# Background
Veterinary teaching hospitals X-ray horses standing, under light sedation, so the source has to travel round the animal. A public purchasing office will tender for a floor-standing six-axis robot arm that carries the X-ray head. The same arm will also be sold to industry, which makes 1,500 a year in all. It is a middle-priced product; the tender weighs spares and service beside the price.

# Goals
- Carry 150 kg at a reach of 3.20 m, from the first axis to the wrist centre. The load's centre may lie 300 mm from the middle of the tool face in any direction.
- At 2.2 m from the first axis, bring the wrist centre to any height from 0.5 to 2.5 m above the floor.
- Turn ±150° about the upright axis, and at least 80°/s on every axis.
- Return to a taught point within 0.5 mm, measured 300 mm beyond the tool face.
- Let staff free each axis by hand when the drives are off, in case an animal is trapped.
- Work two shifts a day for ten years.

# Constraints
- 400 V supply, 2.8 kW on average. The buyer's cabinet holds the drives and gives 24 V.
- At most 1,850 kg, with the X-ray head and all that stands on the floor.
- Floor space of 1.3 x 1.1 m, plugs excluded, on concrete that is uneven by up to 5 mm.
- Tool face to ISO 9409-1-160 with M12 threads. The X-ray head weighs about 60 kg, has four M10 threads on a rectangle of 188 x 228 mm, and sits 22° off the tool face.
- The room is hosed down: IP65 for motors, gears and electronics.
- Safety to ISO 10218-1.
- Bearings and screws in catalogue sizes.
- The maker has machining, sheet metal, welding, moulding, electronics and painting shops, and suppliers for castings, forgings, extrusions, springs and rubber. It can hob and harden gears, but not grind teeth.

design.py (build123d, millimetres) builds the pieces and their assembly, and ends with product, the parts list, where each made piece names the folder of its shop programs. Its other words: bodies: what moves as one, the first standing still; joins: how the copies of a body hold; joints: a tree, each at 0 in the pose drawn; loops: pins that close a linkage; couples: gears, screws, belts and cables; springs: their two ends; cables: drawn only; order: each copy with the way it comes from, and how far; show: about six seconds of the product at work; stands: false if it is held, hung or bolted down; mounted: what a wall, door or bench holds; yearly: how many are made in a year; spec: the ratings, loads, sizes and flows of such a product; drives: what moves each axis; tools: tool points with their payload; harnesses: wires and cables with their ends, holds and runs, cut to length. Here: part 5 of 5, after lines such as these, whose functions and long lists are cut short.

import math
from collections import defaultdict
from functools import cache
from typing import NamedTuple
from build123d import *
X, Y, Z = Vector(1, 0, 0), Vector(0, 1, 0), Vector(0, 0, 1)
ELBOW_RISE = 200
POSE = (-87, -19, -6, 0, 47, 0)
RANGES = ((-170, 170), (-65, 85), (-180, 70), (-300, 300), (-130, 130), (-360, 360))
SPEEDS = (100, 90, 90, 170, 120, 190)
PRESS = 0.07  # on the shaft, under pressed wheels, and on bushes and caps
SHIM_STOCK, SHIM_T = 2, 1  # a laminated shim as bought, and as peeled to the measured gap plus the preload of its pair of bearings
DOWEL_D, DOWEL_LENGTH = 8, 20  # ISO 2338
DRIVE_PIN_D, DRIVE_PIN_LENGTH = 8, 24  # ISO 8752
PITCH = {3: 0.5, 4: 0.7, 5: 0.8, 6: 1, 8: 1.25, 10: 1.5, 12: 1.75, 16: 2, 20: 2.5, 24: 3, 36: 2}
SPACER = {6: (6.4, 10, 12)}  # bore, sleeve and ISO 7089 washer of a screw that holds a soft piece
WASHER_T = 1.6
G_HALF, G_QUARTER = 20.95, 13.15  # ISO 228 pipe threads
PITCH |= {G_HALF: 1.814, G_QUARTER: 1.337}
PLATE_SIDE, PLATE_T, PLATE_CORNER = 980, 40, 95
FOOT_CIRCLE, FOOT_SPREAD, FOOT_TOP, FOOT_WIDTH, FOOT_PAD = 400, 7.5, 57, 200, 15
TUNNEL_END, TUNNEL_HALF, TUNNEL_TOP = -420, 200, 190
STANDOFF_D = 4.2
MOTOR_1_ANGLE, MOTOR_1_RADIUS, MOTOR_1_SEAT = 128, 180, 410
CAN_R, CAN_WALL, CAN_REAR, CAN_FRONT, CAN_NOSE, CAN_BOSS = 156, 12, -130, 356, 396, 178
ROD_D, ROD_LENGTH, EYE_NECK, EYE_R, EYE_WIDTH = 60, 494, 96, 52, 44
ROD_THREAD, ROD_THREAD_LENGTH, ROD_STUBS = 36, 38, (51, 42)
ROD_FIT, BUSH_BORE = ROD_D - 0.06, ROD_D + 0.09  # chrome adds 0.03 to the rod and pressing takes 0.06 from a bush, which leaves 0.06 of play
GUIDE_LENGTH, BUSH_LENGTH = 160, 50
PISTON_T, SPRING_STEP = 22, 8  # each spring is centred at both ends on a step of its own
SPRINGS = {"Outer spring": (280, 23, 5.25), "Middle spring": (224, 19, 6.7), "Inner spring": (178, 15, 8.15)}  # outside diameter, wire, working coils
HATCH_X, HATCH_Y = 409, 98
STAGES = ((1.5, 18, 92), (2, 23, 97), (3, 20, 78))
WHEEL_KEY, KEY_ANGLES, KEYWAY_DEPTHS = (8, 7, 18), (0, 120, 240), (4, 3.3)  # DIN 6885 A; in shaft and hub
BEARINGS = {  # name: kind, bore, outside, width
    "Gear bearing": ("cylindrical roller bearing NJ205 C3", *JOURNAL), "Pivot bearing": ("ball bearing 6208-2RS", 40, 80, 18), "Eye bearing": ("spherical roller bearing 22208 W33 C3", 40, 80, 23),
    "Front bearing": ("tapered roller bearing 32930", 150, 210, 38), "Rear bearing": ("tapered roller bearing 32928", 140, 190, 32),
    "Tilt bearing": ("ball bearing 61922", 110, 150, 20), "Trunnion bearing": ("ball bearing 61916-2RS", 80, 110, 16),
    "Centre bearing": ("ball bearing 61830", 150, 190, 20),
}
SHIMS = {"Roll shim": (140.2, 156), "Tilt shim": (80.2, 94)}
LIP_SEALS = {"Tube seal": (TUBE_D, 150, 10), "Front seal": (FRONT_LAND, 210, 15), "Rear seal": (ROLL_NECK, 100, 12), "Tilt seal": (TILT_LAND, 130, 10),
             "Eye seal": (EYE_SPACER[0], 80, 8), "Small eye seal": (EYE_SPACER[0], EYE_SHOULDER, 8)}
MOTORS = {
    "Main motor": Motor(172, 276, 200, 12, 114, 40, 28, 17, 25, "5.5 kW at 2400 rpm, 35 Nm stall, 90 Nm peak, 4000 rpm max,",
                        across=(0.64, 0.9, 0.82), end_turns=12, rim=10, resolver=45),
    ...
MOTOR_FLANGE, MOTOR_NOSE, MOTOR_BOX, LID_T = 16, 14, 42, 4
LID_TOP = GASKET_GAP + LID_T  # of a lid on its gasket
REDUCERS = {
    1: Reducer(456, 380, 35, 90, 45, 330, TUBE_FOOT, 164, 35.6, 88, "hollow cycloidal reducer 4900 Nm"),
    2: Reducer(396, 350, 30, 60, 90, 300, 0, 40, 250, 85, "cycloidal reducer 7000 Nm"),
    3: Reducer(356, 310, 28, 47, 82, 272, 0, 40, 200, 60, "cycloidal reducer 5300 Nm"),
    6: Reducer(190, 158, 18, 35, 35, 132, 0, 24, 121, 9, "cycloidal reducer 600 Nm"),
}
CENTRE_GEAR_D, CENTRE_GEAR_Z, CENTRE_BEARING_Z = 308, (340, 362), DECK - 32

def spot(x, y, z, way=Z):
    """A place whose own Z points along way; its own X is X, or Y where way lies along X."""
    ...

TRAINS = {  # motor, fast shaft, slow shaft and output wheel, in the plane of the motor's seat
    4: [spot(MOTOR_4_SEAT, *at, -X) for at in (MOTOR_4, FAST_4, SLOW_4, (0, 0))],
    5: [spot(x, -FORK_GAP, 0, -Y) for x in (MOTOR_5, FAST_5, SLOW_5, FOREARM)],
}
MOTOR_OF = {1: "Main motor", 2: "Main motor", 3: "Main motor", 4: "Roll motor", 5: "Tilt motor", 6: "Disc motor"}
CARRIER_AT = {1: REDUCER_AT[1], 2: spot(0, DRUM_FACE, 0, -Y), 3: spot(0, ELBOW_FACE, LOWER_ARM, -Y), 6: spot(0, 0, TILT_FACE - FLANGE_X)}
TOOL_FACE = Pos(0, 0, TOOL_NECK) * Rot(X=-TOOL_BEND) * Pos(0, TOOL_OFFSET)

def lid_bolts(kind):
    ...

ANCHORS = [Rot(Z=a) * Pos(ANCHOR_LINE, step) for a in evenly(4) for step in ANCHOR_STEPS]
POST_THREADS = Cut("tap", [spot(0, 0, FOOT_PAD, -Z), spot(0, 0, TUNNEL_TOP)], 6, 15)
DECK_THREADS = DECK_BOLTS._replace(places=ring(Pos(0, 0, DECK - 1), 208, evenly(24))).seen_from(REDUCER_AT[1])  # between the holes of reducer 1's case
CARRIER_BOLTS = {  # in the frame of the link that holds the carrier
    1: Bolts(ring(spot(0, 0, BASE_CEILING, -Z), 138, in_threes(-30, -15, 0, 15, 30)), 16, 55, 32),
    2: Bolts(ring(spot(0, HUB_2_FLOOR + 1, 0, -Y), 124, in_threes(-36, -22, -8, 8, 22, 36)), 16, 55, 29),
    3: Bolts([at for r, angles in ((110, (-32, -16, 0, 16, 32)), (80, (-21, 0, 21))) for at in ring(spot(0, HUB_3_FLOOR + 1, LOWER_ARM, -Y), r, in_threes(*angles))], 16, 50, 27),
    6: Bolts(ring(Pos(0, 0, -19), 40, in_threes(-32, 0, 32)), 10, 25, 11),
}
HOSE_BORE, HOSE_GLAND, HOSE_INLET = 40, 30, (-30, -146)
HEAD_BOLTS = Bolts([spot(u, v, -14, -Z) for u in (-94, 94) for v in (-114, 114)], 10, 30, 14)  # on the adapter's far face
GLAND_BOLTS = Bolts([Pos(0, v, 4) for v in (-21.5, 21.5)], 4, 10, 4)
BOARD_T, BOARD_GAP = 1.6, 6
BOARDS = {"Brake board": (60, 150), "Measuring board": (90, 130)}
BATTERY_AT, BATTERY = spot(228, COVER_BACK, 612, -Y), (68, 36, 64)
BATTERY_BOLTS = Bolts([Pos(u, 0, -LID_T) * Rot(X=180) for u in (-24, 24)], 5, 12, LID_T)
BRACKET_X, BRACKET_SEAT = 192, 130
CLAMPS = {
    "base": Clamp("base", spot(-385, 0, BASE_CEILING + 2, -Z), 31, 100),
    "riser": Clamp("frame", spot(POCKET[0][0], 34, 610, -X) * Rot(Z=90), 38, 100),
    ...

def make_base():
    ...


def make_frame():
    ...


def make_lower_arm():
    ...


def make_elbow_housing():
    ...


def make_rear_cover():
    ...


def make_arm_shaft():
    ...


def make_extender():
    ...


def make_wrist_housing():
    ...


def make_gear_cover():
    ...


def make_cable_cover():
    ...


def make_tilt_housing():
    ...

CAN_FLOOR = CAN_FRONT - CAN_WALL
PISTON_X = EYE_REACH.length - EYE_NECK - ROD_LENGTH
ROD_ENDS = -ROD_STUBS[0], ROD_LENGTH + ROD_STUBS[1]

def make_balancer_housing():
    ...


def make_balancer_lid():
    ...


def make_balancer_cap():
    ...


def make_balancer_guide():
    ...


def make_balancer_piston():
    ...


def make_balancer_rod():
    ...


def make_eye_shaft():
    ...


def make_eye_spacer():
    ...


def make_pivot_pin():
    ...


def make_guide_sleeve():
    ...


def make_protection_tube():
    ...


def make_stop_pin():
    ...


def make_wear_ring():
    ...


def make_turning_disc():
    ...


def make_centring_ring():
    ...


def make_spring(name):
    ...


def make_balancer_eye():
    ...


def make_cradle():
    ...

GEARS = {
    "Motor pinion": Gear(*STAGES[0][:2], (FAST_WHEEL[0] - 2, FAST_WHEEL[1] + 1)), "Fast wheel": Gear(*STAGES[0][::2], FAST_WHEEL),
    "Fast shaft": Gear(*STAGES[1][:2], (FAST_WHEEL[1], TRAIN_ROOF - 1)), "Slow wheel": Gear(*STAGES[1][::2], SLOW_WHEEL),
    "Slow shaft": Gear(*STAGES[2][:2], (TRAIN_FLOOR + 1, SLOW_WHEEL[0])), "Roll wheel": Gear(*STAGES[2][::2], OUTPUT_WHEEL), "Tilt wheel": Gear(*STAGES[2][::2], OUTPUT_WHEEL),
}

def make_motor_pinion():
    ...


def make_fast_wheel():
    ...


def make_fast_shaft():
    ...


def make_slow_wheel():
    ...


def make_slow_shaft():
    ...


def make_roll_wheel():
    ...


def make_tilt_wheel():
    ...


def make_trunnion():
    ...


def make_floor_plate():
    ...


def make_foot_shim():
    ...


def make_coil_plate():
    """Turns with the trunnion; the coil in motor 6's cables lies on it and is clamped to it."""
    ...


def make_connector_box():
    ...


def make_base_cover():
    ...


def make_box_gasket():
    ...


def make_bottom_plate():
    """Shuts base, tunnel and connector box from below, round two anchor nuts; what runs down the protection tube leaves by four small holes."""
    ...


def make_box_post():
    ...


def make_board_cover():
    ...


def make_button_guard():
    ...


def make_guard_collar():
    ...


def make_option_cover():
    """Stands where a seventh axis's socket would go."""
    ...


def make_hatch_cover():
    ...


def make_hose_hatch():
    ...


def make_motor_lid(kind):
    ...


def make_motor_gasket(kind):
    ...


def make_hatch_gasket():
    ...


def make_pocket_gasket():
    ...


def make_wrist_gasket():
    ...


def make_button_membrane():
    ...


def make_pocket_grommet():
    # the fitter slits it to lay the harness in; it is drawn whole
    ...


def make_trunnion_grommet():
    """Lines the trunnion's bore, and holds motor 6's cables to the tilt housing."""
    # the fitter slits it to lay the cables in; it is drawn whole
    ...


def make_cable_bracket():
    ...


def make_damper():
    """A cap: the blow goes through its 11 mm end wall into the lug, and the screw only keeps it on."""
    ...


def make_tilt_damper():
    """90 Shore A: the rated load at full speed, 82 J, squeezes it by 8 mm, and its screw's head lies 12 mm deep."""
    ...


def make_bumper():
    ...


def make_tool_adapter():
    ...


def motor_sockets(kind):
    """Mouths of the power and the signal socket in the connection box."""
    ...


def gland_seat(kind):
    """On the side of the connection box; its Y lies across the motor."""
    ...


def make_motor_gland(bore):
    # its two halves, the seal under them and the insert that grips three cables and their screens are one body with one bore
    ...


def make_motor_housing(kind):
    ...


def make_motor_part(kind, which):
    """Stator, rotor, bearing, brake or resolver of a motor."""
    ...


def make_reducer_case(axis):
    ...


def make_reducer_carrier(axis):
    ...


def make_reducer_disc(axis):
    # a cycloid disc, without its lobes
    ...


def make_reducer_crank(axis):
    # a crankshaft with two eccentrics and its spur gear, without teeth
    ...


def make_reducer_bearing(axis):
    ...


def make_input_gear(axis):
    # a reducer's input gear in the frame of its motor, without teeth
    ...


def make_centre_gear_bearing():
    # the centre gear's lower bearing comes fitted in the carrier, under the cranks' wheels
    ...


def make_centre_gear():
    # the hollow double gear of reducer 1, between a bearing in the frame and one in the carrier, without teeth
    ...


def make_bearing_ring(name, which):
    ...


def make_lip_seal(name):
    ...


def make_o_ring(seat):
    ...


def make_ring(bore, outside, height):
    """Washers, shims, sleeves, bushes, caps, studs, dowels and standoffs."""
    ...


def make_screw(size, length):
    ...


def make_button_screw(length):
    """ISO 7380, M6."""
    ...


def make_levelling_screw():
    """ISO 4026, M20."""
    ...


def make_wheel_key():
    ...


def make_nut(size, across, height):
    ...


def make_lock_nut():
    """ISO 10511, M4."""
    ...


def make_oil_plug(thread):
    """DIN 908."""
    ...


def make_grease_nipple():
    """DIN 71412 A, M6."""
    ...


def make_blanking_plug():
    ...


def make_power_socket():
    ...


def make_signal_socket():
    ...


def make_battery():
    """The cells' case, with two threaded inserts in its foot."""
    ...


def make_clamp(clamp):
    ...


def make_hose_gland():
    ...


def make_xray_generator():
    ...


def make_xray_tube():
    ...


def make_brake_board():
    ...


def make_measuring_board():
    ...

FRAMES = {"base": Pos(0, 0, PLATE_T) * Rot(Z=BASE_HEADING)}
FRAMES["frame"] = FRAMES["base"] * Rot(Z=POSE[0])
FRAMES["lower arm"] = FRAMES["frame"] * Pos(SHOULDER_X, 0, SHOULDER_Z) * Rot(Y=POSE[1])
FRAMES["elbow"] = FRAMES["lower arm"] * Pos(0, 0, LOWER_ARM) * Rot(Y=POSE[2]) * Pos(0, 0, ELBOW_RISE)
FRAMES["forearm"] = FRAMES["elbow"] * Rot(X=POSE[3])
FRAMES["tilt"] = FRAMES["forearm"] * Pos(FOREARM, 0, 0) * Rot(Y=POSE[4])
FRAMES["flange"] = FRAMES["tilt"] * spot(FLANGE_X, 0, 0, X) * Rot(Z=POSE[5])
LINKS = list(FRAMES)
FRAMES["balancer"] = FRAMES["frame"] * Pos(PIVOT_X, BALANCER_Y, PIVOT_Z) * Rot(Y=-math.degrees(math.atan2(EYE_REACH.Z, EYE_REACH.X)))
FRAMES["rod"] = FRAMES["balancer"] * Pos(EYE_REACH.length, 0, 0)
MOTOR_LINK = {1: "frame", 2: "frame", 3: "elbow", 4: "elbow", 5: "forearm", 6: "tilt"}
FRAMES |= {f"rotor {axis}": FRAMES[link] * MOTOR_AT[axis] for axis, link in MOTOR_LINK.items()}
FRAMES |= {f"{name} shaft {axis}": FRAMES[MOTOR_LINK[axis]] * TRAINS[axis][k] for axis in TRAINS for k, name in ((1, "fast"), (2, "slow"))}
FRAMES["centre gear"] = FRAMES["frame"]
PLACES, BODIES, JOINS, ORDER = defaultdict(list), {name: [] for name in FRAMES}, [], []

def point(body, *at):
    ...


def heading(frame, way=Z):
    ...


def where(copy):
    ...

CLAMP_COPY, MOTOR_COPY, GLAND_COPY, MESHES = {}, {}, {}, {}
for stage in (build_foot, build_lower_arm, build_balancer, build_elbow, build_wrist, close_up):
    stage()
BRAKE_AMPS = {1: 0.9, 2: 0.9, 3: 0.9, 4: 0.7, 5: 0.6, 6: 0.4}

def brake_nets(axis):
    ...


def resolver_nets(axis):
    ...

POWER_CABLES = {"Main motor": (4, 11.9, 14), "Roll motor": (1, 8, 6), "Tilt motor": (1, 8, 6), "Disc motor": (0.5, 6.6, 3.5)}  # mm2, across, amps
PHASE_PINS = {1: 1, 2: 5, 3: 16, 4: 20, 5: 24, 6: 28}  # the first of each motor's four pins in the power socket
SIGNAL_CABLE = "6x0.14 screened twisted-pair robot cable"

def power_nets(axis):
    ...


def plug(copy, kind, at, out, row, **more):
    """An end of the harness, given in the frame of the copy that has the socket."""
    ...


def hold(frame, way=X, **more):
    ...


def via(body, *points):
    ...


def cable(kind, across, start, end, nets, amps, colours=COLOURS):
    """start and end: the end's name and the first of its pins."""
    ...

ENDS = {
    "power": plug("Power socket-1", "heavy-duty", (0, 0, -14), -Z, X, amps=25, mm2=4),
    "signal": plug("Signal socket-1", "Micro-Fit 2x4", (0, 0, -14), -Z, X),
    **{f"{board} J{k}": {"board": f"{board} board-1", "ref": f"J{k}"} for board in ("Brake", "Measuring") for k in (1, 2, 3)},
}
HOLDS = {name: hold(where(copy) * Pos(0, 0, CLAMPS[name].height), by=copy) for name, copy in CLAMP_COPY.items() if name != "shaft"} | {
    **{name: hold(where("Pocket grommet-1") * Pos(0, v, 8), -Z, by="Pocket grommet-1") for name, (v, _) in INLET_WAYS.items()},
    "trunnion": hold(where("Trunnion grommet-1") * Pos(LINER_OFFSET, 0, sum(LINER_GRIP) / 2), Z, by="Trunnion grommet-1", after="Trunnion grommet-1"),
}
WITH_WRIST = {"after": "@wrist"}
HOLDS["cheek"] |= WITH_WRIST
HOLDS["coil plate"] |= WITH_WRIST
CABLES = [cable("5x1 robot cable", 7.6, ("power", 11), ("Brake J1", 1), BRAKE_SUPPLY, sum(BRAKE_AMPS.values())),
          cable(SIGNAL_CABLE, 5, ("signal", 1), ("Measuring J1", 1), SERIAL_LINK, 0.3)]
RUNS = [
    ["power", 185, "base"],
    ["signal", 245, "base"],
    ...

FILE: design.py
for axis, kind in MOTOR_OF.items():
    m, housing, (mm2, across, amps) = MOTORS[kind], MOTOR_COPY[axis]["housing"], POWER_CABLES[kind]
    socket, slot = 2 + (axis - 1) // 3, (axis - 1) % 3
    HOLDS[f"gland {axis}"] = hold(where(GLAND_COPY[axis]) * Pos(0, 0, GLAND_BOLTS.grip), Z, by=GLAND_COPY[axis], after=GLAND_COPY[axis])
    plugs = (f"MP{axis}", *(("Mega-Fit 2x2", 14) if mm2 > 1 else ("Mini-Fit 2x2", 11))), (f"FB{axis}", "Micro-Fit 2x6", 8)
    for (name, by, stands), mouth in zip(plugs, motor_sockets(kind)):
        ENDS[name] = plug(housing, by, mouth, X, Y, **({"mm2": mm2} if by.startswith("Mega") else {}), **(WITH_WRIST if axis > 4 else {}))
        RUNS.append([f"gland {axis}", round((gland_seat(kind).position - mouth).length + GLAND_BOLTS.grip + 1.5 - stands), name])
    CABLES += [cable(f"4x{mm2} screened robot cable", across, ("power", PHASE_PINS[axis]), (f"MP{axis}", 1), power_nets(axis), amps, ("brown", "black", "grey", "green-yellow")),
               cable(SIGNAL_CABLE, 5, (f"Measuring J{socket}", 1 + 7 * slot), (f"FB{axis}", 1), resolver_nets(axis), 0.05),
               cable("4x0.34 robot cable", 5.2, (f"Brake J{socket}", 1 + 4 * slot), (f"FB{axis}", 8), brake_nets(axis), BRAKE_AMPS[axis])]
HARNESSES = [
    {"name": "Arm", "after": CLAMP_COPY["extender"], "ends": ENDS, "holds": HOLDS, "runs": RUNS, "cables": CABLES},
    {"name": "Earth", "after": "@wrist",  # bonds the base to the supply's earth; each motor has an earth core of its own
     "ends": {"socket": plug("Power socket-1", "ferrule", (41, 0, -9), X, Y), "base": plug("Screw M6x10-1", "ring M6", (0, 0, 0), -Y, Z)},
     "runs": [["socket", 300, *via("base", (-590, 160, 90), (-470, 185, 115)), "base"]], "wires": [["PE", "socket.1", "base.1", "4 mm2 green-yellow"]]},
    {"name": "Battery", "after": "Battery-1",
     "ends": {"cell": plug("Battery-1", "lead", (22, -BATTERY[1] / 2, 52), -Y, X, pitch=3), "board": {"board": "Measuring board-1", "ref": "J4"}},
     "runs": [["cell", 70, "board"]], "wires": [["VBAT", "cell.1", "board.1", "AWG22 red", 0.05], ["GND", "cell.2", "board.2", "AWG22 black", 0.05]]},
]


def dress(d, finish, *places):
    """A lead of the clinic's own, through places (body, point, direction) in the links' frames."""
    return {"d": d, "finish": finish, "through": [[body, point(body, *at), heading(FRAMES[body], Vector(way).normalized())] for body, at, way in places]}


def at_head(at, way):
    return "flange", tuple((TOOL_FACE * Pos(at)).position), heading(TOOL_FACE, Vector(way))


# The X-ray head comes with its own hose and leads; while it is on, the cell's controller narrows axes 1, 4, 5 and 6.
# They are the clinic's and are drawn only, without cores, plugs or straps
DRESS = [
    dress(46, "black rubber", ("forearm", (HATCH_X, -HATCH_Y - LID_TOP - HOSE_GLAND, 0), -Y), ("forearm", (372, -262, -126), (0.1, -0.1, -1)), ("forearm", (640, -200, -407), (1, 0.2, -0.5)),
          ("forearm", (1088, -122, -461), (1, 0.17, 0.22)), at_head((*HOSE_INLET, 2), (0, 0.3, 1))),
    dress(16, "white rubber", ("elbow", (BRACKET_X + 25, 40, 165), (1, -0.4, 0.2)), ("forearm", (470, -90, 170), (0.8, -0.7, -0.5)),
          ("forearm", (HATCH_X + 12, -HATCH_Y - LID_TOP - HOSE_GLAND, 18), (-0.6, 0.5, -0.6))),
    dress(12, "white rubber", at_head((80, -82, 0), -Z), at_head((150, -185, -90), (0.1, -1, 0.1)), at_head((90, -130, 70), (-0.3, 1, 0.5))),
    dress(10, "black rubber", at_head((-160, -212, 75), (0.3, -0.4, -1)), at_head((-82, -314, 2), (1, 0, -0.5)), at_head((-70, -130, 20), Y)),
    *(dress(16, "light grey rubber", ("base", (-440 + gap, -250, 8), (0, -1, 0.1)), ("base", (-420 + 1.2 * gap, -386 + 1.2 * gap, 150), Z),
            ("frame", (285 - 0.7 * gap, -345, 510), (-0.15, 0, 1)), ("lower arm", (60 - gap, -300, 200), (0, 0.2, 1))) for gap in (0, 30)),
]


def copies(piece, shape):
    return [at * shape for at in PLACES[piece]]


if __name__ == "__main__":
    assembly = Compound(children=[
        PLACES["Floor plate"][0] * make_floor_plate(),  # Floor plate-1
        *copies("Anchor stud", make_ring(0, 20, -PLATE_T - 45)),  # Anchor stud
        *copies("Anchor washer", make_ring(21, 37, 3)),  # Anchor washer
        *copies("Anchor nut", make_nut(20, 30, 18)),  # Anchor nut
        *copies("Guide sleeve", make_guide_sleeve()),  # Guide sleeve
        *copies("Levelling screw", make_levelling_screw()),  # Levelling screw
        *copies("Foot shim", make_foot_shim()),  # Foot shim
        PLACES["Frame"][0] * make_frame(),  # Frame-1
        PLACES["Tube seal"][0] * make_lip_seal("Tube seal"),  # Tube seal-1
        *copies("Centre bearing outer", make_bearing_ring("Centre bearing", "outer")),  # Centre bearing outer
        *copies("Centre bearing inner", make_bearing_ring("Centre bearing", "inner")),  # Centre bearing inner
        PLACES["Reducer 1 centre gear"][0] * make_centre_gear(),  # Reducer 1 centre gear-1
        PLACES["Reducer 1 case"][0] * make_reducer_case(1),  # Reducer 1 case-1
        PLACES["Reducer 1 carrier"][0] * make_reducer_carrier(1),  # Reducer 1 carrier-1
        *copies("Reducer 1 main bearing", make_reducer_bearing(1)),  # Reducer 1 main bearing
        PLACES["Reducer 1 gear bearing"][0] * make_centre_gear_bearing(),  # Reducer 1 gear bearing-1
        *copies("Reducer 1 disc", make_reducer_disc(1)),  # Reducer 1 disc
        *copies("Reducer 1 crank", make_reducer_crank(1)),  # Reducer 1 crank
        PLACES["Stop pin"][0] * make_stop_pin(),  # Stop pin-1
        PLACES["Base"][0] * make_base(),  # Base-1
        PLACES["Protection tube"][0] * make_protection_tube(),  # Protection tube-1
        *copies("Sleeve M6x8", make_ring(*SPACER[6][:2], 8)),  # Sleeve M6x8
        *copies("Washer M6", make_ring(*SPACER[6][::2], WASHER_T)),  # Washer M6
        PLACES["Stud clamp 31x100"][0] * make_clamp(CLAMPS["base"]),  # Stud clamp 31x100-1
        PLACES["Stud clamp 38x100"][0] * make_clamp(CLAMPS["riser"]),  # Stud clamp 38x100-1
        PLACES["Bottom plate"][0] * make_bottom_plate(),  # Bottom plate-1
        *copies("Box post", make_box_post()),  # Box post
        *copies("Foot washer", make_ring(25, 44, 4)),  # Foot washer
        PLACES["Connector box"][0] * make_connector_box(),  # Connector box-1
        PLACES["Power socket"][0] * make_power_socket(),  # Power socket-1
        PLACES["Signal socket"][0] * make_signal_socket(),  # Signal socket-1
        *copies("Lock nut", make_lock_nut()),  # Lock nut
        *copies("Oil plug", make_oil_plug(G_HALF)),  # Oil plug
        PLACES["Pocket plug"][0] * make_oil_plug(G_HALF),  # Pocket plug-1
        PLACES["Stud clamp 27x60"][0] * make_clamp(CLAMPS["deck"]),  # Stud clamp 27x60-1
        PLACES["Pocket grommet"][0] * make_pocket_grommet(),  # Pocket grommet-1
        PLACES["Reducer 2 case"][0] * make_reducer_case(2),  # Reducer 2 case-1
        PLACES["Reducer 2 carrier"][0] * make_reducer_carrier(2),  # Reducer 2 carrier-1
        *copies("Reducer 2 main bearing", make_reducer_bearing(2)),  # Reducer 2 main bearing
        *copies("Reducer 2 disc", make_reducer_disc(2)),  # Reducer 2 disc
        *copies("Reducer 2 crank", make_reducer_crank(2)),  # Reducer 2 crank
        PLACES["Lower arm"][0] * make_lower_arm(),  # Lower arm-1
        *copies("Inner clamp 27x60", make_clamp(CLAMPS["arm low"])),  # Inner clamp 27x60
        *copies("Damper", make_damper()),  # Damper
        PLACES["Bumper"][0] * make_bumper(),  # Bumper-1
        *copies("Sleeve M6x5", make_ring(*SPACER[6][:2], 5)),  # Sleeve M6x5
        *copies("Main motor housing", make_motor_housing("Main motor")),  # Main motor housing
        *copies("Main motor stator", make_motor_part("Main motor", "stator")),  # Main motor stator
        *copies("Main motor brake", make_motor_part("Main motor", "brake")),  # Main motor brake
        *copies("Main motor resolver", make_motor_part("Main motor", "resolver")),  # Main motor resolver
        *copies("Main motor rotor", make_motor_part("Main motor", "rotor")),  # Main motor rotor
        *copies("Main motor bearing", make_motor_part("Main motor", "bearing")),  # Main motor bearing
        PLACES["Reducer 1 input gear"][0] * make_input_gear(1),  # Reducer 1 input gear-1
        PLACES["Reducer 2 input gear"][0] * make_input_gear(2),  # Reducer 2 input gear-1
        PLACES["Cradle"][0] * make_cradle(),  # Cradle-1
        PLACES["Balancer housing"][0] * make_balancer_housing(),  # Balancer housing-1
        PLACES["Balancer guide"][0] * make_balancer_guide(),  # Balancer guide-1
        *copies("Guide bush", make_ring(BUSH_BORE, 65 + PRESS, BUSH_LENGTH)),  # Guide bush
        PLACES["Outer spring"][0] * make_spring("Outer spring"),  # Outer spring-1
        PLACES["Middle spring"][0] * make_spring("Middle spring"),  # Middle spring-1
        PLACES["Inner spring"][0] * make_spring("Inner spring"),  # Inner spring-1
        PLACES["Balancer rod"][0] * make_balancer_rod(),  # Balancer rod-1
        PLACES["Balancer piston"][0] * make_balancer_piston(),  # Balancer piston-1
        PLACES["Piston nut"][0] * make_nut(ROD_THREAD, 55, 29),  # Piston nut-1
        PLACES["Balancer eye"][0] * make_balancer_eye(),  # Balancer eye-1
        PLACES["Balancer lid"][0] * make_balancer_lid(),  # Balancer lid-1
        PLACES["Balancer cap"][0] * make_balancer_cap(),  # Balancer cap-1
        PLACES["Eye bearing outer"][0] * make_bearing_ring("Eye bearing", "outer"),  # Eye bearing outer-1
        PLACES["Eye bearing inner"][0] * make_bearing_ring("Eye bearing", "inner"),  # Eye bearing inner-1
        *copies("Eye spacer", make_eye_spacer()),  # Eye spacer
        PLACES["Eye seal"][0] * make_lip_seal("Eye seal"),  # Eye seal-1
        PLACES["Small eye seal"][0] * make_lip_seal("Small eye seal"),  # Small eye seal-1
        PLACES["Grease nipple"][0] * make_grease_nipple(),  # Grease nipple-1
        *copies("Pivot bearing outer", make_bearing_ring("Pivot bearing", "outer")),  # Pivot bearing outer
        *copies("Pivot bearing inner", make_bearing_ring("Pivot bearing", "inner")),  # Pivot bearing inner
        *copies("Pivot pin", make_pivot_pin()),  # Pivot pin
        *copies("Pivot cap", make_ring(0, 80 + PRESS, 8)),  # Pivot cap
        PLACES["Eye shaft"][0] * make_eye_shaft(),  # Eye shaft-1
        PLACES["Elbow housing"][0] * make_elbow_housing(),  # Elbow housing-1
        PLACES["Front bearing outer"][0] * make_bearing_ring("Front bearing", "outer"),  # Front bearing outer-1
        PLACES["Front bearing inner"][0] * make_bearing_ring("Front bearing", "inner"),  # Front bearing inner-1
        PLACES["Front seal"][0] * make_lip_seal("Front seal"),  # Front seal-1
        PLACES["Arm shaft"][0] * make_arm_shaft(),  # Arm shaft-1
        PLACES["Wear ring"][0] * make_wear_ring(),  # Wear ring-1
        PLACES["Rear bearing outer"][0] * make_bearing_ring("Rear bearing", "outer"),  # Rear bearing outer-1
        PLACES["Rear bearing inner"][0] * make_bearing_ring("Rear bearing", "inner"),  # Rear bearing inner-1
        PLACES["Roll shim"][0] * make_ring(*SHIMS["Roll shim"], SHIM_T),  # Roll shim-1
        PLACES["Roll wheel"][0] * make_roll_wheel(),  # Roll wheel-1
        *copies("Fast shaft", make_fast_shaft()),  # Fast shaft
        *copies("Fast wheel", make_fast_wheel()),  # Fast wheel
        *copies("Gear bearing outer", make_bearing_ring("Gear bearing", "outer")),  # Gear bearing outer
        *copies("Gear bearing inner", make_bearing_ring("Gear bearing", "inner")),  # Gear bearing inner
        *copies("Slow shaft", make_slow_shaft()),  # Slow shaft
        *copies("Slow wheel", make_slow_wheel()),  # Slow wheel
        *copies("Cover dowel", make_ring(0, DOWEL_D, DOWEL_LENGTH)),  # Cover dowel
        *copies("Joint dowel", make_ring(0, DOWEL_D, DOWEL_LENGTH)),  # Joint dowel
        *copies("Drive pin", make_ring(DRIVE_PIN_D - 3, DRIVE_PIN_D, DRIVE_PIN_LENGTH)),  # Drive pin
        *copies("Wheel key", make_wheel_key()),  # Wheel key
        PLACES["Rear cover"][0] * make_rear_cover(),  # Rear cover-1
        PLACES["Rear seal"][0] * make_lip_seal("Rear seal"),  # Rear seal-1
        PLACES["Reducer 3 case"][0] * make_reducer_case(3),  # Reducer 3 case-1
        PLACES["Reducer 3 carrier"][0] * make_reducer_carrier(3),  # Reducer 3 carrier-1
        *copies("Reducer 3 main bearing", make_reducer_bearing(3)),  # Reducer 3 main bearing
        *copies("Reducer 3 disc", make_reducer_disc(3)),  # Reducer 3 disc
        *copies("Reducer 3 crank", make_reducer_crank(3)),  # Reducer 3 crank
        PLACES["Reducer 3 input gear"][0] * make_input_gear(3),  # Reducer 3 input gear-1
        PLACES["Roll motor housing"][0] * make_motor_housing("Roll motor"),  # Roll motor housing-1
        PLACES["Roll motor stator"][0] * make_motor_part("Roll motor", "stator"),  # Roll motor stator-1
        PLACES["Roll motor brake"][0] * make_motor_part("Roll motor", "brake"),  # Roll motor brake-1
        PLACES["Roll motor resolver"][0] * make_motor_part("Roll motor", "resolver"),  # Roll motor resolver-1
        PLACES["Roll motor rotor"][0] * make_motor_part("Roll motor", "rotor"),  # Roll motor rotor-1
        *copies("Roll motor bearing", make_motor_part("Roll motor", "bearing")),  # Roll motor bearing
        *copies("Motor pinion", make_motor_pinion()),  # Motor pinion
        PLACES["Cable bracket"][0] * make_cable_bracket(),  # Cable bracket-1
        PLACES["Stud clamp 27x22"][0] * make_clamp(CLAMPS["bracket"]),  # Stud clamp 27x22-1
        PLACES["Clamp nut"][0] * make_nut(8, 13, 6.8),  # Clamp nut-1
        PLACES["Stud clamp 17x30"][0] * make_clamp(CLAMPS["case"]),  # Stud clamp 17x30-1
        PLACES["Inner clamp 40x70"][0] * make_clamp(CLAMPS["shaft"]),  # Inner clamp 40x70-1
        PLACES["Inner clamp 17x70"][0] * make_clamp(CLAMPS["extender"]),  # Inner clamp 17x70-1
        PLACES["Extender"][0] * make_extender(),  # Extender-1
        PLACES["Wrist housing"][0] * make_wrist_housing(),  # Wrist housing-1
        *copies("Tilt damper", make_tilt_damper()),  # Tilt damper
        *copies("Sleeve M6x3", make_ring(*SPACER[6][:2], 3)),  # Sleeve M6x3
        *copies("Button screw M6x12", make_button_screw(12)),  # Button screw M6x12
        PLACES["Tilt seal"][0] * make_lip_seal("Tilt seal"),  # Tilt seal-1
        PLACES["Tilt bearing outer"][0] * make_bearing_ring("Tilt bearing", "outer"),  # Tilt bearing outer-1
        PLACES["Tilt bearing inner"][0] * make_bearing_ring("Tilt bearing", "inner"),  # Tilt bearing inner-1
        PLACES["Trunnion bearing outer"][0] * make_bearing_ring("Trunnion bearing", "outer"),  # Trunnion bearing outer-1
        PLACES["Trunnion bearing inner"][0] * make_bearing_ring("Trunnion bearing", "inner"),  # Trunnion bearing inner-1
        PLACES["Tilt housing"][0] * make_tilt_housing(),  # Tilt housing-1
        PLACES["Reducer 6 case"][0] * make_reducer_case(6),  # Reducer 6 case-1
        PLACES["Reducer 6 carrier"][0] * make_reducer_carrier(6),  # Reducer 6 carrier-1
        *copies("Reducer 6 main bearing", make_reducer_bearing(6)),  # Reducer 6 main bearing
        *copies("Reducer 6 disc", make_reducer_disc(6)),  # Reducer 6 disc
        *copies("Reducer 6 crank", make_reducer_crank(6)),  # Reducer 6 crank
        PLACES["Disc motor housing"][0] * make_motor_housing("Disc motor"),  # Disc motor housing-1
        PLACES["Disc motor stator"][0] * make_motor_part("Disc motor", "stator"),  # Disc motor stator-1
        PLACES["Disc motor brake"][0] * make_motor_part("Disc motor", "brake"),  # Disc motor brake-1
        PLACES["Disc motor resolver"][0] * make_motor_part("Disc motor", "resolver"),  # Disc motor resolver-1
        PLACES["Disc motor rotor"][0] * make_motor_part("Disc motor", "rotor"),  # Disc motor rotor-1
        *copies("Disc motor bearing", make_motor_part("Disc motor", "bearing")),  # Disc motor bearing
        PLACES["Reducer 6 input gear"][0] * make_input_gear(6),  # Reducer 6 input gear-1
        *copies("Small oil plug", make_oil_plug(G_QUARTER)),  # Small oil plug
        PLACES["Turning disc"][0] * make_turning_disc(),  # Turning disc-1
        PLACES["Tilt wheel"][0] * make_tilt_wheel(),  # Tilt wheel-1
        PLACES["Tilt shim"][0] * make_ring(*SHIMS["Tilt shim"], SHIM_T),  # Tilt shim-1
        PLACES["Trunnion"][0] * make_trunnion(),  # Trunnion-1
        PLACES["Coil plate"][0] * make_coil_plate(),  # Coil plate-1
        PLACES["Trunnion grommet"][0] * make_trunnion_grommet(),  # Trunnion grommet-1
        PLACES["Gear cover"][0] * make_gear_cover(),  # Gear cover-1
        PLACES["Tilt motor housing"][0] * make_motor_housing("Tilt motor"),  # Tilt motor housing-1
        PLACES["Tilt motor stator"][0] * make_motor_part("Tilt motor", "stator"),  # Tilt motor stator-1
        PLACES["Tilt motor brake"][0] * make_motor_part("Tilt motor", "brake"),  # Tilt motor brake-1

        PLACES["Tilt motor resolver"][0] * make_motor_part("Tilt motor", "resolver"),  # Tilt motor resolver-1
        PLACES["Tilt motor rotor"][0] * make_motor_part("Tilt motor", "rotor"),  # Tilt motor rotor-1
        *copies("Tilt motor bearing", make_motor_part("Tilt motor", "bearing")),  # Tilt motor bearing
        PLACES["Stud clamp 12x25"][0] * make_clamp(CLAMPS["cheek"]),  # Stud clamp 12x25-1
        PLACES["Stud clamp 12x30"][0] * make_clamp(CLAMPS["coil plate"]),  # Stud clamp 12x30-1
        *copies("Motor gland 17", make_motor_gland(17)),  # Motor gland 17
        *copies("Motor gland 14", make_motor_gland(14)),  # Motor gland 14
        PLACES["Motor gland 13"][0] * make_motor_gland(13),  # Motor gland 13-1
        PLACES["Box gasket"][0] * make_box_gasket(),  # Box gasket-1
        PLACES["Base cover"][0] * make_base_cover(),  # Base cover-1
        PLACES["Pocket gasket"][0] * make_pocket_gasket(),  # Pocket gasket-1
        PLACES["Board cover"][0] * make_board_cover(),  # Board cover-1
        *copies("Standoff", make_ring(3, STANDOFF_D, LID_T + BOARD_GAP)),  # Standoff
        PLACES["Brake board"][0] * make_brake_board(),  # Brake board-1
        PLACES["Measuring board"][0] * make_measuring_board(),  # Measuring board-1
        PLACES["Battery"][0] * make_battery(),  # Battery-1
        PLACES["Button membrane"][0] * make_button_membrane(),  # Button membrane-1
        PLACES["Button guard"][0] * make_button_guard(),  # Button guard-1
        PLACES["Guard collar"][0] * make_guard_collar(),  # Guard collar-1
        PLACES["Option cover"][0] * make_option_cover(),  # Option cover-1
        PLACES["Blanking plug"][0] * make_blanking_plug(),  # Blanking plug-1
        *copies("Main motor gasket", make_motor_gasket("Main motor")),  # Main motor gasket
        *copies("Main motor lid", make_motor_lid("Main motor")),  # Main motor lid
        PLACES["Roll motor gasket"][0] * make_motor_gasket("Roll motor"),  # Roll motor gasket-1
        PLACES["Roll motor lid"][0] * make_motor_lid("Roll motor"),  # Roll motor lid-1
        PLACES["Tilt motor gasket"][0] * make_motor_gasket("Tilt motor"),  # Tilt motor gasket-1
        PLACES["Tilt motor lid"][0] * make_motor_lid("Tilt motor"),  # Tilt motor lid-1
        PLACES["Disc motor gasket"][0] * make_motor_gasket("Disc motor"),  # Disc motor gasket-1
        PLACES["Disc motor lid"][0] * make_motor_lid("Disc motor"),  # Disc motor lid-1
        *copies("Hatch gasket", make_hatch_gasket()),  # Hatch gasket
        PLACES["Hatch cover"][0] * make_hatch_cover(),  # Hatch cover-1
        PLACES["Hose hatch"][0] * make_hose_hatch(),  # Hose hatch-1
        PLACES["Hose gland"][0] * make_hose_gland(),  # Hose gland-1
        PLACES["Wrist gasket"][0] * make_wrist_gasket(),  # Wrist gasket-1
        PLACES["Cable cover"][0] * make_cable_cover(),  # Cable cover-1
        PLACES["Tool dowel"][0] * make_ring(0, 12, 24),  # Tool dowel-1
        PLACES["Centring ring"][0] * make_centring_ring(),  # Centring ring-1
        PLACES["Tool adapter"][0] * make_tool_adapter(),  # Tool adapter-1
        PLACES["X-ray generator"][0] * make_xray_generator(),  # X-ray generator-1
        PLACES["X-ray tube"][0] * make_xray_tube(),  # X-ray tube-1
        PLACES["O-ring 75x3"][0] * make_o_ring(80),  # O-ring 75x3-1
        *copies("O-ring 90x3", make_o_ring(95)),  # O-ring 90x3
        *copies("O-ring 109x3", make_o_ring(114)),  # O-ring 109x3
        PLACES["O-ring 133x3"][0] * make_o_ring(138),  # O-ring 133x3-1
        PLACES["O-ring 153x3"][0] * make_o_ring(158),  # O-ring 153x3-1
        PLACES["O-ring 305x3"][0] * make_o_ring(310),  # O-ring 305x3-1
        PLACES["O-ring 345x3"][0] * make_o_ring(350),  # O-ring 345x3-1
        PLACES["O-ring 375x3"][0] * make_o_ring(380),  # O-ring 375x3-1
        *copies("Screw M3x8", make_screw(3, 8)),  # Screw M3x8
        *copies("Screw M4x8", make_screw(4, 8)),  # Screw M4x8
        *copies("Screw M4x10", make_screw(4, 10)),  # Screw M4x10
        *copies("Screw M4x16", make_screw(4, 16)),  # Screw M4x16
        *copies("Screw M4x20", make_screw(4, 20)),  # Screw M4x20
        *copies("Screw M5x12", make_screw(5, 12)),  # Screw M5x12
        PLACES["Screw M6x10"][0] * make_screw(6, 10),  # Screw M6x10-1
        *copies("Screw M6x12", make_screw(6, 12)),  # Screw M6x12
        *copies("Screw M6x16", make_screw(6, 16)),  # Screw M6x16
        *copies("Screw M6x20", make_screw(6, 20)),  # Screw M6x20
        *copies("Screw M6x25", make_screw(6, 25)),  # Screw M6x25
        *copies("Screw M6x60", make_screw(6, 60)),  # Screw M6x60
        *copies("Screw M8x16", make_screw(8, 16)),  # Screw M8x16
        *copies("Screw M8x25", make_screw(8, 25)),  # Screw M8x25
        *copies("Screw M8x30", make_screw(8, 30)),  # Screw M8x30
        PLACES["Screw M8x35"][0] * make_screw(8, 35),  # Screw M8x35-1
        *copies("Screw M8x40", make_screw(8, 40)),  # Screw M8x40
        PLACES["Screw M8x80"][0] * make_screw(8, 80),  # Screw M8x80-1
        *copies("Screw M10x25", make_screw(10, 25)),  # Screw M10x25
        *copies("Screw M10x30", make_screw(10, 30)),  # Screw M10x30
        *copies("Screw M10x40", make_screw(10, 40)),  # Screw M10x40
        *copies("Screw M12x30", make_screw(12, 30)),  # Screw M12x30
        *copies("Screw M12x35", make_screw(12, 35)),  # Screw M12x35
        *copies("Screw M12x45", make_screw(12, 45)),  # Screw M12x45
        *copies("Screw M12x50", make_screw(12, 50)),  # Screw M12x50
        *copies("Screw M12x60", make_screw(12, 60)),  # Screw M12x60
        *copies("Screw M12x130", make_screw(12, 130)),  # Screw M12x130
        *copies("Screw M16x50", make_screw(16, 50)),  # Screw M16x50
        *copies("Screw M16x55", make_screw(16, 55)),  # Screw M16x55
        *copies("Screw M16x65", make_screw(16, 65)),  # Screw M16x65
        *copies("Screw M24x100", make_screw(24, 100)),  # Screw M24x100
    ])

# ================================================================ the product
WHITE, BLACK = "#d9d9d4 paint", "black plastic"
IRON, ALUMINIUM, GEAR_STEEL, ALLOY = "ductile iron", "aluminium A356", "case-hardening steel 16MnCr5", "alloy steel 42CrMo4"
MADE = [
    (IRON, WHITE, "Base", "Frame", "Lower arm", "Elbow housing", "Arm shaft", "Extender", "Wrist housing", "Tilt housing", "Balancer housing", "Balancer guide", "Balancer eye", "Cradle"),
    (IRON, "steel", "Balancer piston"),
    (ALUMINIUM, WHITE, "Rear cover", "Gear cover", "Cable cover"),
    (ALUMINIUM, "#35353b paint", "Tool adapter"),
    (GEAR_STEEL, "steel", *GEARS, "Wear ring"),
    (ALLOY, "steel", "Eye shaft", "Pivot pin", "Trunnion", "Turning disc"),
    (ALLOY, "chrome", "Balancer rod"),
    ("steel C45", "steel", "Guide sleeve", "Eye spacer", "Centring ring"),
    ("stainless steel 304", "steel", "Foot shim", "Coil plate"),
    (ALLOY, WHITE, "Stop pin"),
    ("spring steel", "black paint", *SPRINGS),
    ("structural steel S355", "#2c2c2e paint", "Floor plate"),
    ("structural steel S355", WHITE, "Balancer lid"),
    ("galvanised steel DX51D", "zinc steel", "Connector box"),
    ("steel DC01", WHITE, "Base cover", "Cable bracket"),
    ("aluminium 5052-H32", WHITE, "Board cover", "Guard collar", "Option cover", "Bottom plate", *(f"{kind} lid" for kind in MOTORS)),
    ("aluminium 6061-T6", WHITE, "Balancer cap"),
    ("aluminium 5052-H32", "black paint", "Hatch cover", "Hose hatch", "Button guard"),
    ("acetal (POM)", BLACK, "Protection tube"),
    ("rubber NBR", "light grey rubber", "Damper"),
    ("rubber NBR", "black rubber", "Bumper", "Tilt damper", "Box gasket", "Pocket grommet", "Trunnion grommet", "Pocket gasket", "Button membrane", "Hatch gasket", "Wrist gasket", *(f"{kind} gasket" for kind in MOTORS)),
    ("FR4", "green plastic", *BOARDS),
]
PIECES = {name: {"folder": name.lower().replace(" ", "_"), "material": material, "finish": finish} for material, finish, *names in MADE for name in names}


def thread(d, at, depth, male=False):
    return {"male": male, "d": d, "pitch": PITCH[d], "from": [round(v, 3) for v in at.position], "to": [round(v, 3) for v in (at * Pos(0, 0, -depth)).position]}


def threads(*bolt_sets):
    return [thread(cut.d, at, cut.depth) for cut in (bolts.tapped() for bolts in bolt_sets) for at in cut.places]


def buy(piece, name, finish="steel", kg=None, **more):
    PIECES[piece] = {"bought": name, "finish": finish} | ({"grams": round(1000 * kg)} if kg else {}) | more


PIECES["Balancer rod"]["threads"] = [thread(ROD_THREAD, spot(0, 0, z, Z * z), ROD_THREAD_LENGTH, True) for z in ROD_ENDS]
PIECES["Balancer eye"]["threads"] = [thread(ROD_THREAD, spot(-EYE_NECK, 0, 0, -X), ROD_STUBS[1] + 4)]
for kind, m in MOTORS.items():
    unit = f"AC servo motor {m.rating} 400 V with 24 V brake, resolver and PTC"
    buy(f"{kind} housing", unit, WHITE, 0.24 * m.kg, threads=threads(lid_bolts(kind), GLAND_BOLTS.on(gland_seat(kind))))
    buy(f"Motor gland {m.gland}", f"split flanged EMC cable gland {m.gland} mm, IP67, with three-hole sealing insert", "aluminium", 0.04)
    for which, finish, share in (("stator", "copper", 0.38), ("rotor", "steel", 0.22), ("brake", "blackened steel", 0.12), ("resolver", "brass", 0.02), ("bearing", "steel", 0.01)):
        buy(f"{kind} {which}", unit, finish, share * m.kg)
for axis, r in REDUCERS.items():
    buy(f"Reducer {axis} case", r.rating, WHITE, 0.27 * r.kg, threads=threads(DECK_THREADS) if axis == 1 else [])
    buy(f"Reducer {axis} carrier", r.rating, "steel", 0.42 * r.kg, threads=threads(CARRIER_BOLTS[axis].seen_from(CARRIER_AT[axis])))
    for which in ("main bearing", "disc", "crank", "input gear"):
        buy(f"Reducer {axis} {which}", r.rating, "blackened steel")
buy("Reducer 1 centre gear", REDUCERS[1].rating, "blackened steel", 9)
buy("Reducer 1 gear bearing", REDUCERS[1].rating)
for name, (kind, *_) in BEARINGS.items():
    buy(f"{name} inner", kind)
    buy(f"{name} outer", kind)
for name, sizes in LIP_SEALS.items():
    buy(name, "radial shaft seal {} x {} x {}".format(*sizes), "black rubber", material="rubber NBR")
for name, (bore, outside) in SHIMS.items():
    buy(name, f"laminated shim ring {bore:.0f} x {outside}, {SHIM_STOCK} thick before peeling")
for clamp in CLAMPS.values():
    buy(clamp.piece, f"lined cable clamp {clamp.bore} mm on a {clamp.height} mm {'foot' if clamp.inside else 'stud'}", "zinc steel",
        threads=threads(clamp.bolts.seen_from(clamp.seat)) if clamp.inside else [thread(8, Location(), 10, True)])
for name in PLACES:
    if name.startswith("Screw"):
        buy(name, name.replace("Screw", "ISO4762"), "zinc steel")
    elif name.startswith("O-ring"):
        buy(name, name.replace("O-ring", "ORING"), "black rubber")
    elif name.startswith("Washer"):
        buy(name, name.replace("Washer", "ISO7089"), "zinc steel")
    elif name.startswith("Sleeve"):
        buy(name, name.replace("Sleeve", "plain steel spacer for"), "zinc steel")
buy("Screw M24x100", "socket cap screw M24 x 100, class 8.8", "blackened steel", threads=[thread(24, Location(), 100, True)])
buy("Button screw M6x12", "ISO7380 M6x12", "zinc steel")
buy("Levelling screw", f"ISO4026 M20x{PLATE_T}", "blackened steel")
buy("Wheel key", "parallel key DIN 6885 A {} x {} x {}".format(*WHEEL_KEY))
buy("Foot washer", "ISO7089 M24", "blackened steel")
buy("Anchor stud", f"ROD M20x{PLATE_T + 45}", "zinc steel")  # the studs go on 170 into the concrete, bonded; they are drawn to the floor
buy("Anchor washer", "ISO7089 M20", "zinc steel")
buy("Anchor nut", "ISO4032 M20", "zinc steel")
buy("Piston nut", "hexagon nut DIN 934 M36 x 2", threads=[thread(ROD_THREAD, Pos(0, 0, 29), 29)])
buy("Oil plug", "magnetic screw plug DIN 908 G1/2", "blackened steel", threads=[thread(G_HALF, Location(), 12, True)])
buy("Small oil plug", "magnetic screw plug DIN 908 G1/4", "zinc steel", threads=[thread(G_QUARTER, Location(), 12, True)])
buy("Pocket plug", "blanking screw G1/2 with seal", BLACK, 0.01, threads=[thread(G_HALF, Location(), 12, True)])
buy("Grease nipple", "grease nipple DIN 71412 A M6", "zinc steel", threads=[thread(6, Location(), 5.5, True)])
buy("Box post", f"hexagon spacer M6 x {TUNNEL_TOP - FOOT_PAD}, tapped at both ends", "zinc steel", threads=[thread(POST_THREADS.d, at, POST_THREADS.depth) for at in POST_THREADS.places])
buy("Blanking plug", "blanking plug 20 mm", "black rubber", material="rubber NBR")
buy("Hose gland", "flanged conduit fitting, size 48, with sealing insert", BLACK, 0.06)  # drawn shut
buy("Guide bush", "self-lubricating bronze bush 60 x 65 x 50", "brass")
buy("Pivot cap", "end cap VK 80 x 8", WHITE, 0.05)
buy("Standoff", f"STANDOFF M3x{LID_T + BOARD_GAP}", "zinc steel")
buy("Clamp nut", "ISO4032 M8", "zinc steel")
buy("Lock nut", "ISO10511 M4", "zinc steel")
buy("Cover dowel", f"ISO2338 {DOWEL_D}x{DOWEL_LENGTH}")
buy("Joint dowel", f"ISO2338 {DOWEL_D}x{DOWEL_LENGTH}")
buy("Drive pin", f"heavy spring pin ISO 8752 {DRIVE_PIN_D} x {DRIVE_PIN_LENGTH}", "blackened steel")
buy("Tool dowel", "ISO2338 12x24")
buy("Power socket", "heavy-duty bulkhead socket, 32 poles 690 V 25 A, with screen frame", "grey paint", 0.35)
buy("Signal socket", "M23 flange socket, 12 poles", "zinc steel", 0.06)
buy("Battery", "lithium battery pack 7.2 V 17 Ah with protection", "blue plastic", 0.25, threads=threads(BATTERY_BOLTS))
buy("X-ray generator", "X-ray source with collimator", "#35353b paint", 32, threads=threads(HEAD_BOLTS))
buy("X-ray tube", "X-ray source with collimator", "aluminium", 26)


def hinge(name, on, moves, way=Z, at=(0, 0, 0), **more):
    return {"name": name, "type": "hinge", "on": on, "moves": moves, "at": point(moves, *at), "axis": heading(FRAMES[moves], way)} | more


# The ranges are the controller's. One or two degrees further, the stop pin meets on axis 1 and the dampers on axes 2, 3 and 5.
# Axes 4 and 6 have no stop.
JOINTS = [hinge(f"axis {k + 1}", LINKS[k], LINKS[k + 1], way, (0, 0, -ELBOW_RISE * (k == 2)), range=[end - POSE[k] for end in RANGES[k]]) for k, way in enumerate((Z, Y, Y, X, Y, Z))]
JOINTS += [hinge(f"rotor {axis}", link, f"rotor {axis}") for axis, link in MOTOR_LINK.items()]
JOINTS += [hinge(f"{name} shaft {axis}", MOTOR_LINK[axis], f"{name} shaft {axis}") for axis in TRAINS for name in ("fast", "slow")]
JOINTS += [hinge("centre gear", "frame", "centre gear"), hinge("balancer pivot", "frame", "balancer", Y, range=[-26, 12]),
           {"name": "balancer rod", "type": "slide", "on": "balancer", "moves": "rod", "at": point("balancer", CAN_NOSE, 0, 0), "axis": heading(FRAMES["rod"], X), "range": [-18, 225]}]

FIRST_STAGE_1 = CENTRE_GEAR_D / (2 * MOTOR_1_RADIUS - CENTRE_GEAR_D)
COUPLES = [
    {"follows": "centre gear", "drive": "axis 1", "ratio": REDUCERS[1].ratio, "between": ["Reducer 1 centre gear-1", "Reducer 1 crank-1"], "unit": True},
    {"follows": "rotor 1", "drive": "centre gear", "ratio": -FIRST_STAGE_1, "between": ["Reducer 1 input gear-1", "Reducer 1 centre gear-1"], "unit": True},
    *({"follows": f"rotor {axis}", "drive": f"axis {axis}", "ratio": sign * REDUCERS[axis].ratio, "between": [MOTOR_COPY[axis]["pinion"], f"Reducer {axis} crank-1"], "unit": True}
      for axis, sign in ((2, 1), (3, -1), (6, -1))),
]
for axis, (slow, fast, first_wheel) in MESHES.items():
    first, second, third = (many / few for _, few, many in STAGES)
    COUPLES += [{"follows": f"slow shaft {axis}", "drive": f"axis {axis}", "ratio": third, "between": slow},
                {"follows": f"fast shaft {axis}", "drive": f"slow shaft {axis}", "ratio": -second, "between": fast},
                {"follows": f"rotor {axis}", "drive": f"fast shaft {axis}", "ratio": first, "between": [MOTOR_COPY[axis]["pinion"], first_wheel]}]

# Rated and peak N m at each joint: motor torque x ratio, less 20% in a cycloidal reducer and 6% in a spur train, and no more than the reducer bears.
# Rated is the motor's stall torque, which it holds without end; a move at full speed lasts under 4 s and draws on the peak.
# At full speed the motors turn at 3,520, 3,750, 3,000, 2,380, 1,680 and 3,830 rpm. The main ones make 150 V a 1,000 rpm, and their field is weakened
# above 2,400: axis 2 lifts 7,000 N m at 90 degrees a second on 25 A of the 42 A that its drive gives.
TORQUES = ((4900, 12000), (7000, 17500), (5300, 13000), (1180, 2900), (1180, 2900), (580, 1450))


def scan(seconds, *angles):
    return {"move": {f"axis {k + 1}": angle - POSE[k] for k, angle in enumerate(angles)}, "seconds": seconds}


product = {
    "name": "Six-axis floor robot, 150 kg, 3.20 m, with X-ray head",
    "yearly": 1500,
    "pieces": PIECES,
    "bodies": BODIES,
    "joins": JOINS,
    "joints": JOINTS,
    "loops": [{"between": ["rod", "lower arm"], "at": point("rod", 0, 0, 0), "axis": heading(FRAMES["rod"], Y)}],
    "couples": COUPLES,
    # Together 67 N/mm, from 16 to 32 kN. The shear, curvature counted, goes from 475 to 940 MPa, and swings by 275 from 0 to 60 degrees; at 85 they are 40 or more short of solid.
    # With the forearm level and 150 kg 300 mm out, they leave axis 2 with 6.8 kN m at most, at 52 degrees forward or backward:
    # there they take 4.8 of 11.6 kN m, and at 85 degrees 6.8 of 13.2. Axis 3 then holds 5.1 kN m.
    "springs": [{"copy": f"{name}-1", "from": ["balancer", point("balancer", CAN_FLOOR + k * SPRING_STEP, 0, 0)], "to": ["rod", point("balancer", PISTON_X + k * SPRING_STEP, 0, 0)]}
                for k, name in enumerate(SPRINGS)],
    "drives": [{"joint": f"axis {axis}", "by": [parts["stator"], parts["rotor"]], "rated": TORQUES[axis - 1][0], "peak": TORQUES[axis - 1][1], "speed": SPEEDS[axis - 1], "brake": True}
               for axis, parts in sorted(MOTOR_COPY.items())],
    "tools": [{"on": "Turning disc-1", "at": point("flange", 0, 0, 0), "payload_kg": 150}],  # the X-ray head is 62 kg of this
    "harnesses": HARNESSES,
    "cables": DRESS,
    "order": ORDER,
    "show": [scan(2, -140, 20, 15, 40, 35, -30), scan(1.5, -87, 5, 35, 0, -18, 0), scan(2, 35, 20, 15, -40, 35, 30), scan(1.5, -30, 35, -25, 70, 75, -110), scan(2, *POSE)],
    "stands": False,
    # the floor holds the studs, and their nuts hold the plate down on it
    "mounted": ["Floor plate-1", *(f"Anchor stud-{k + 1}" for k in range(len(ANCHORS)))],
    "spec": {"grams": 1637000, "volts": 400, "watts": 2800, "mates": [["Turning disc-1", "PCD 160"]]},
}
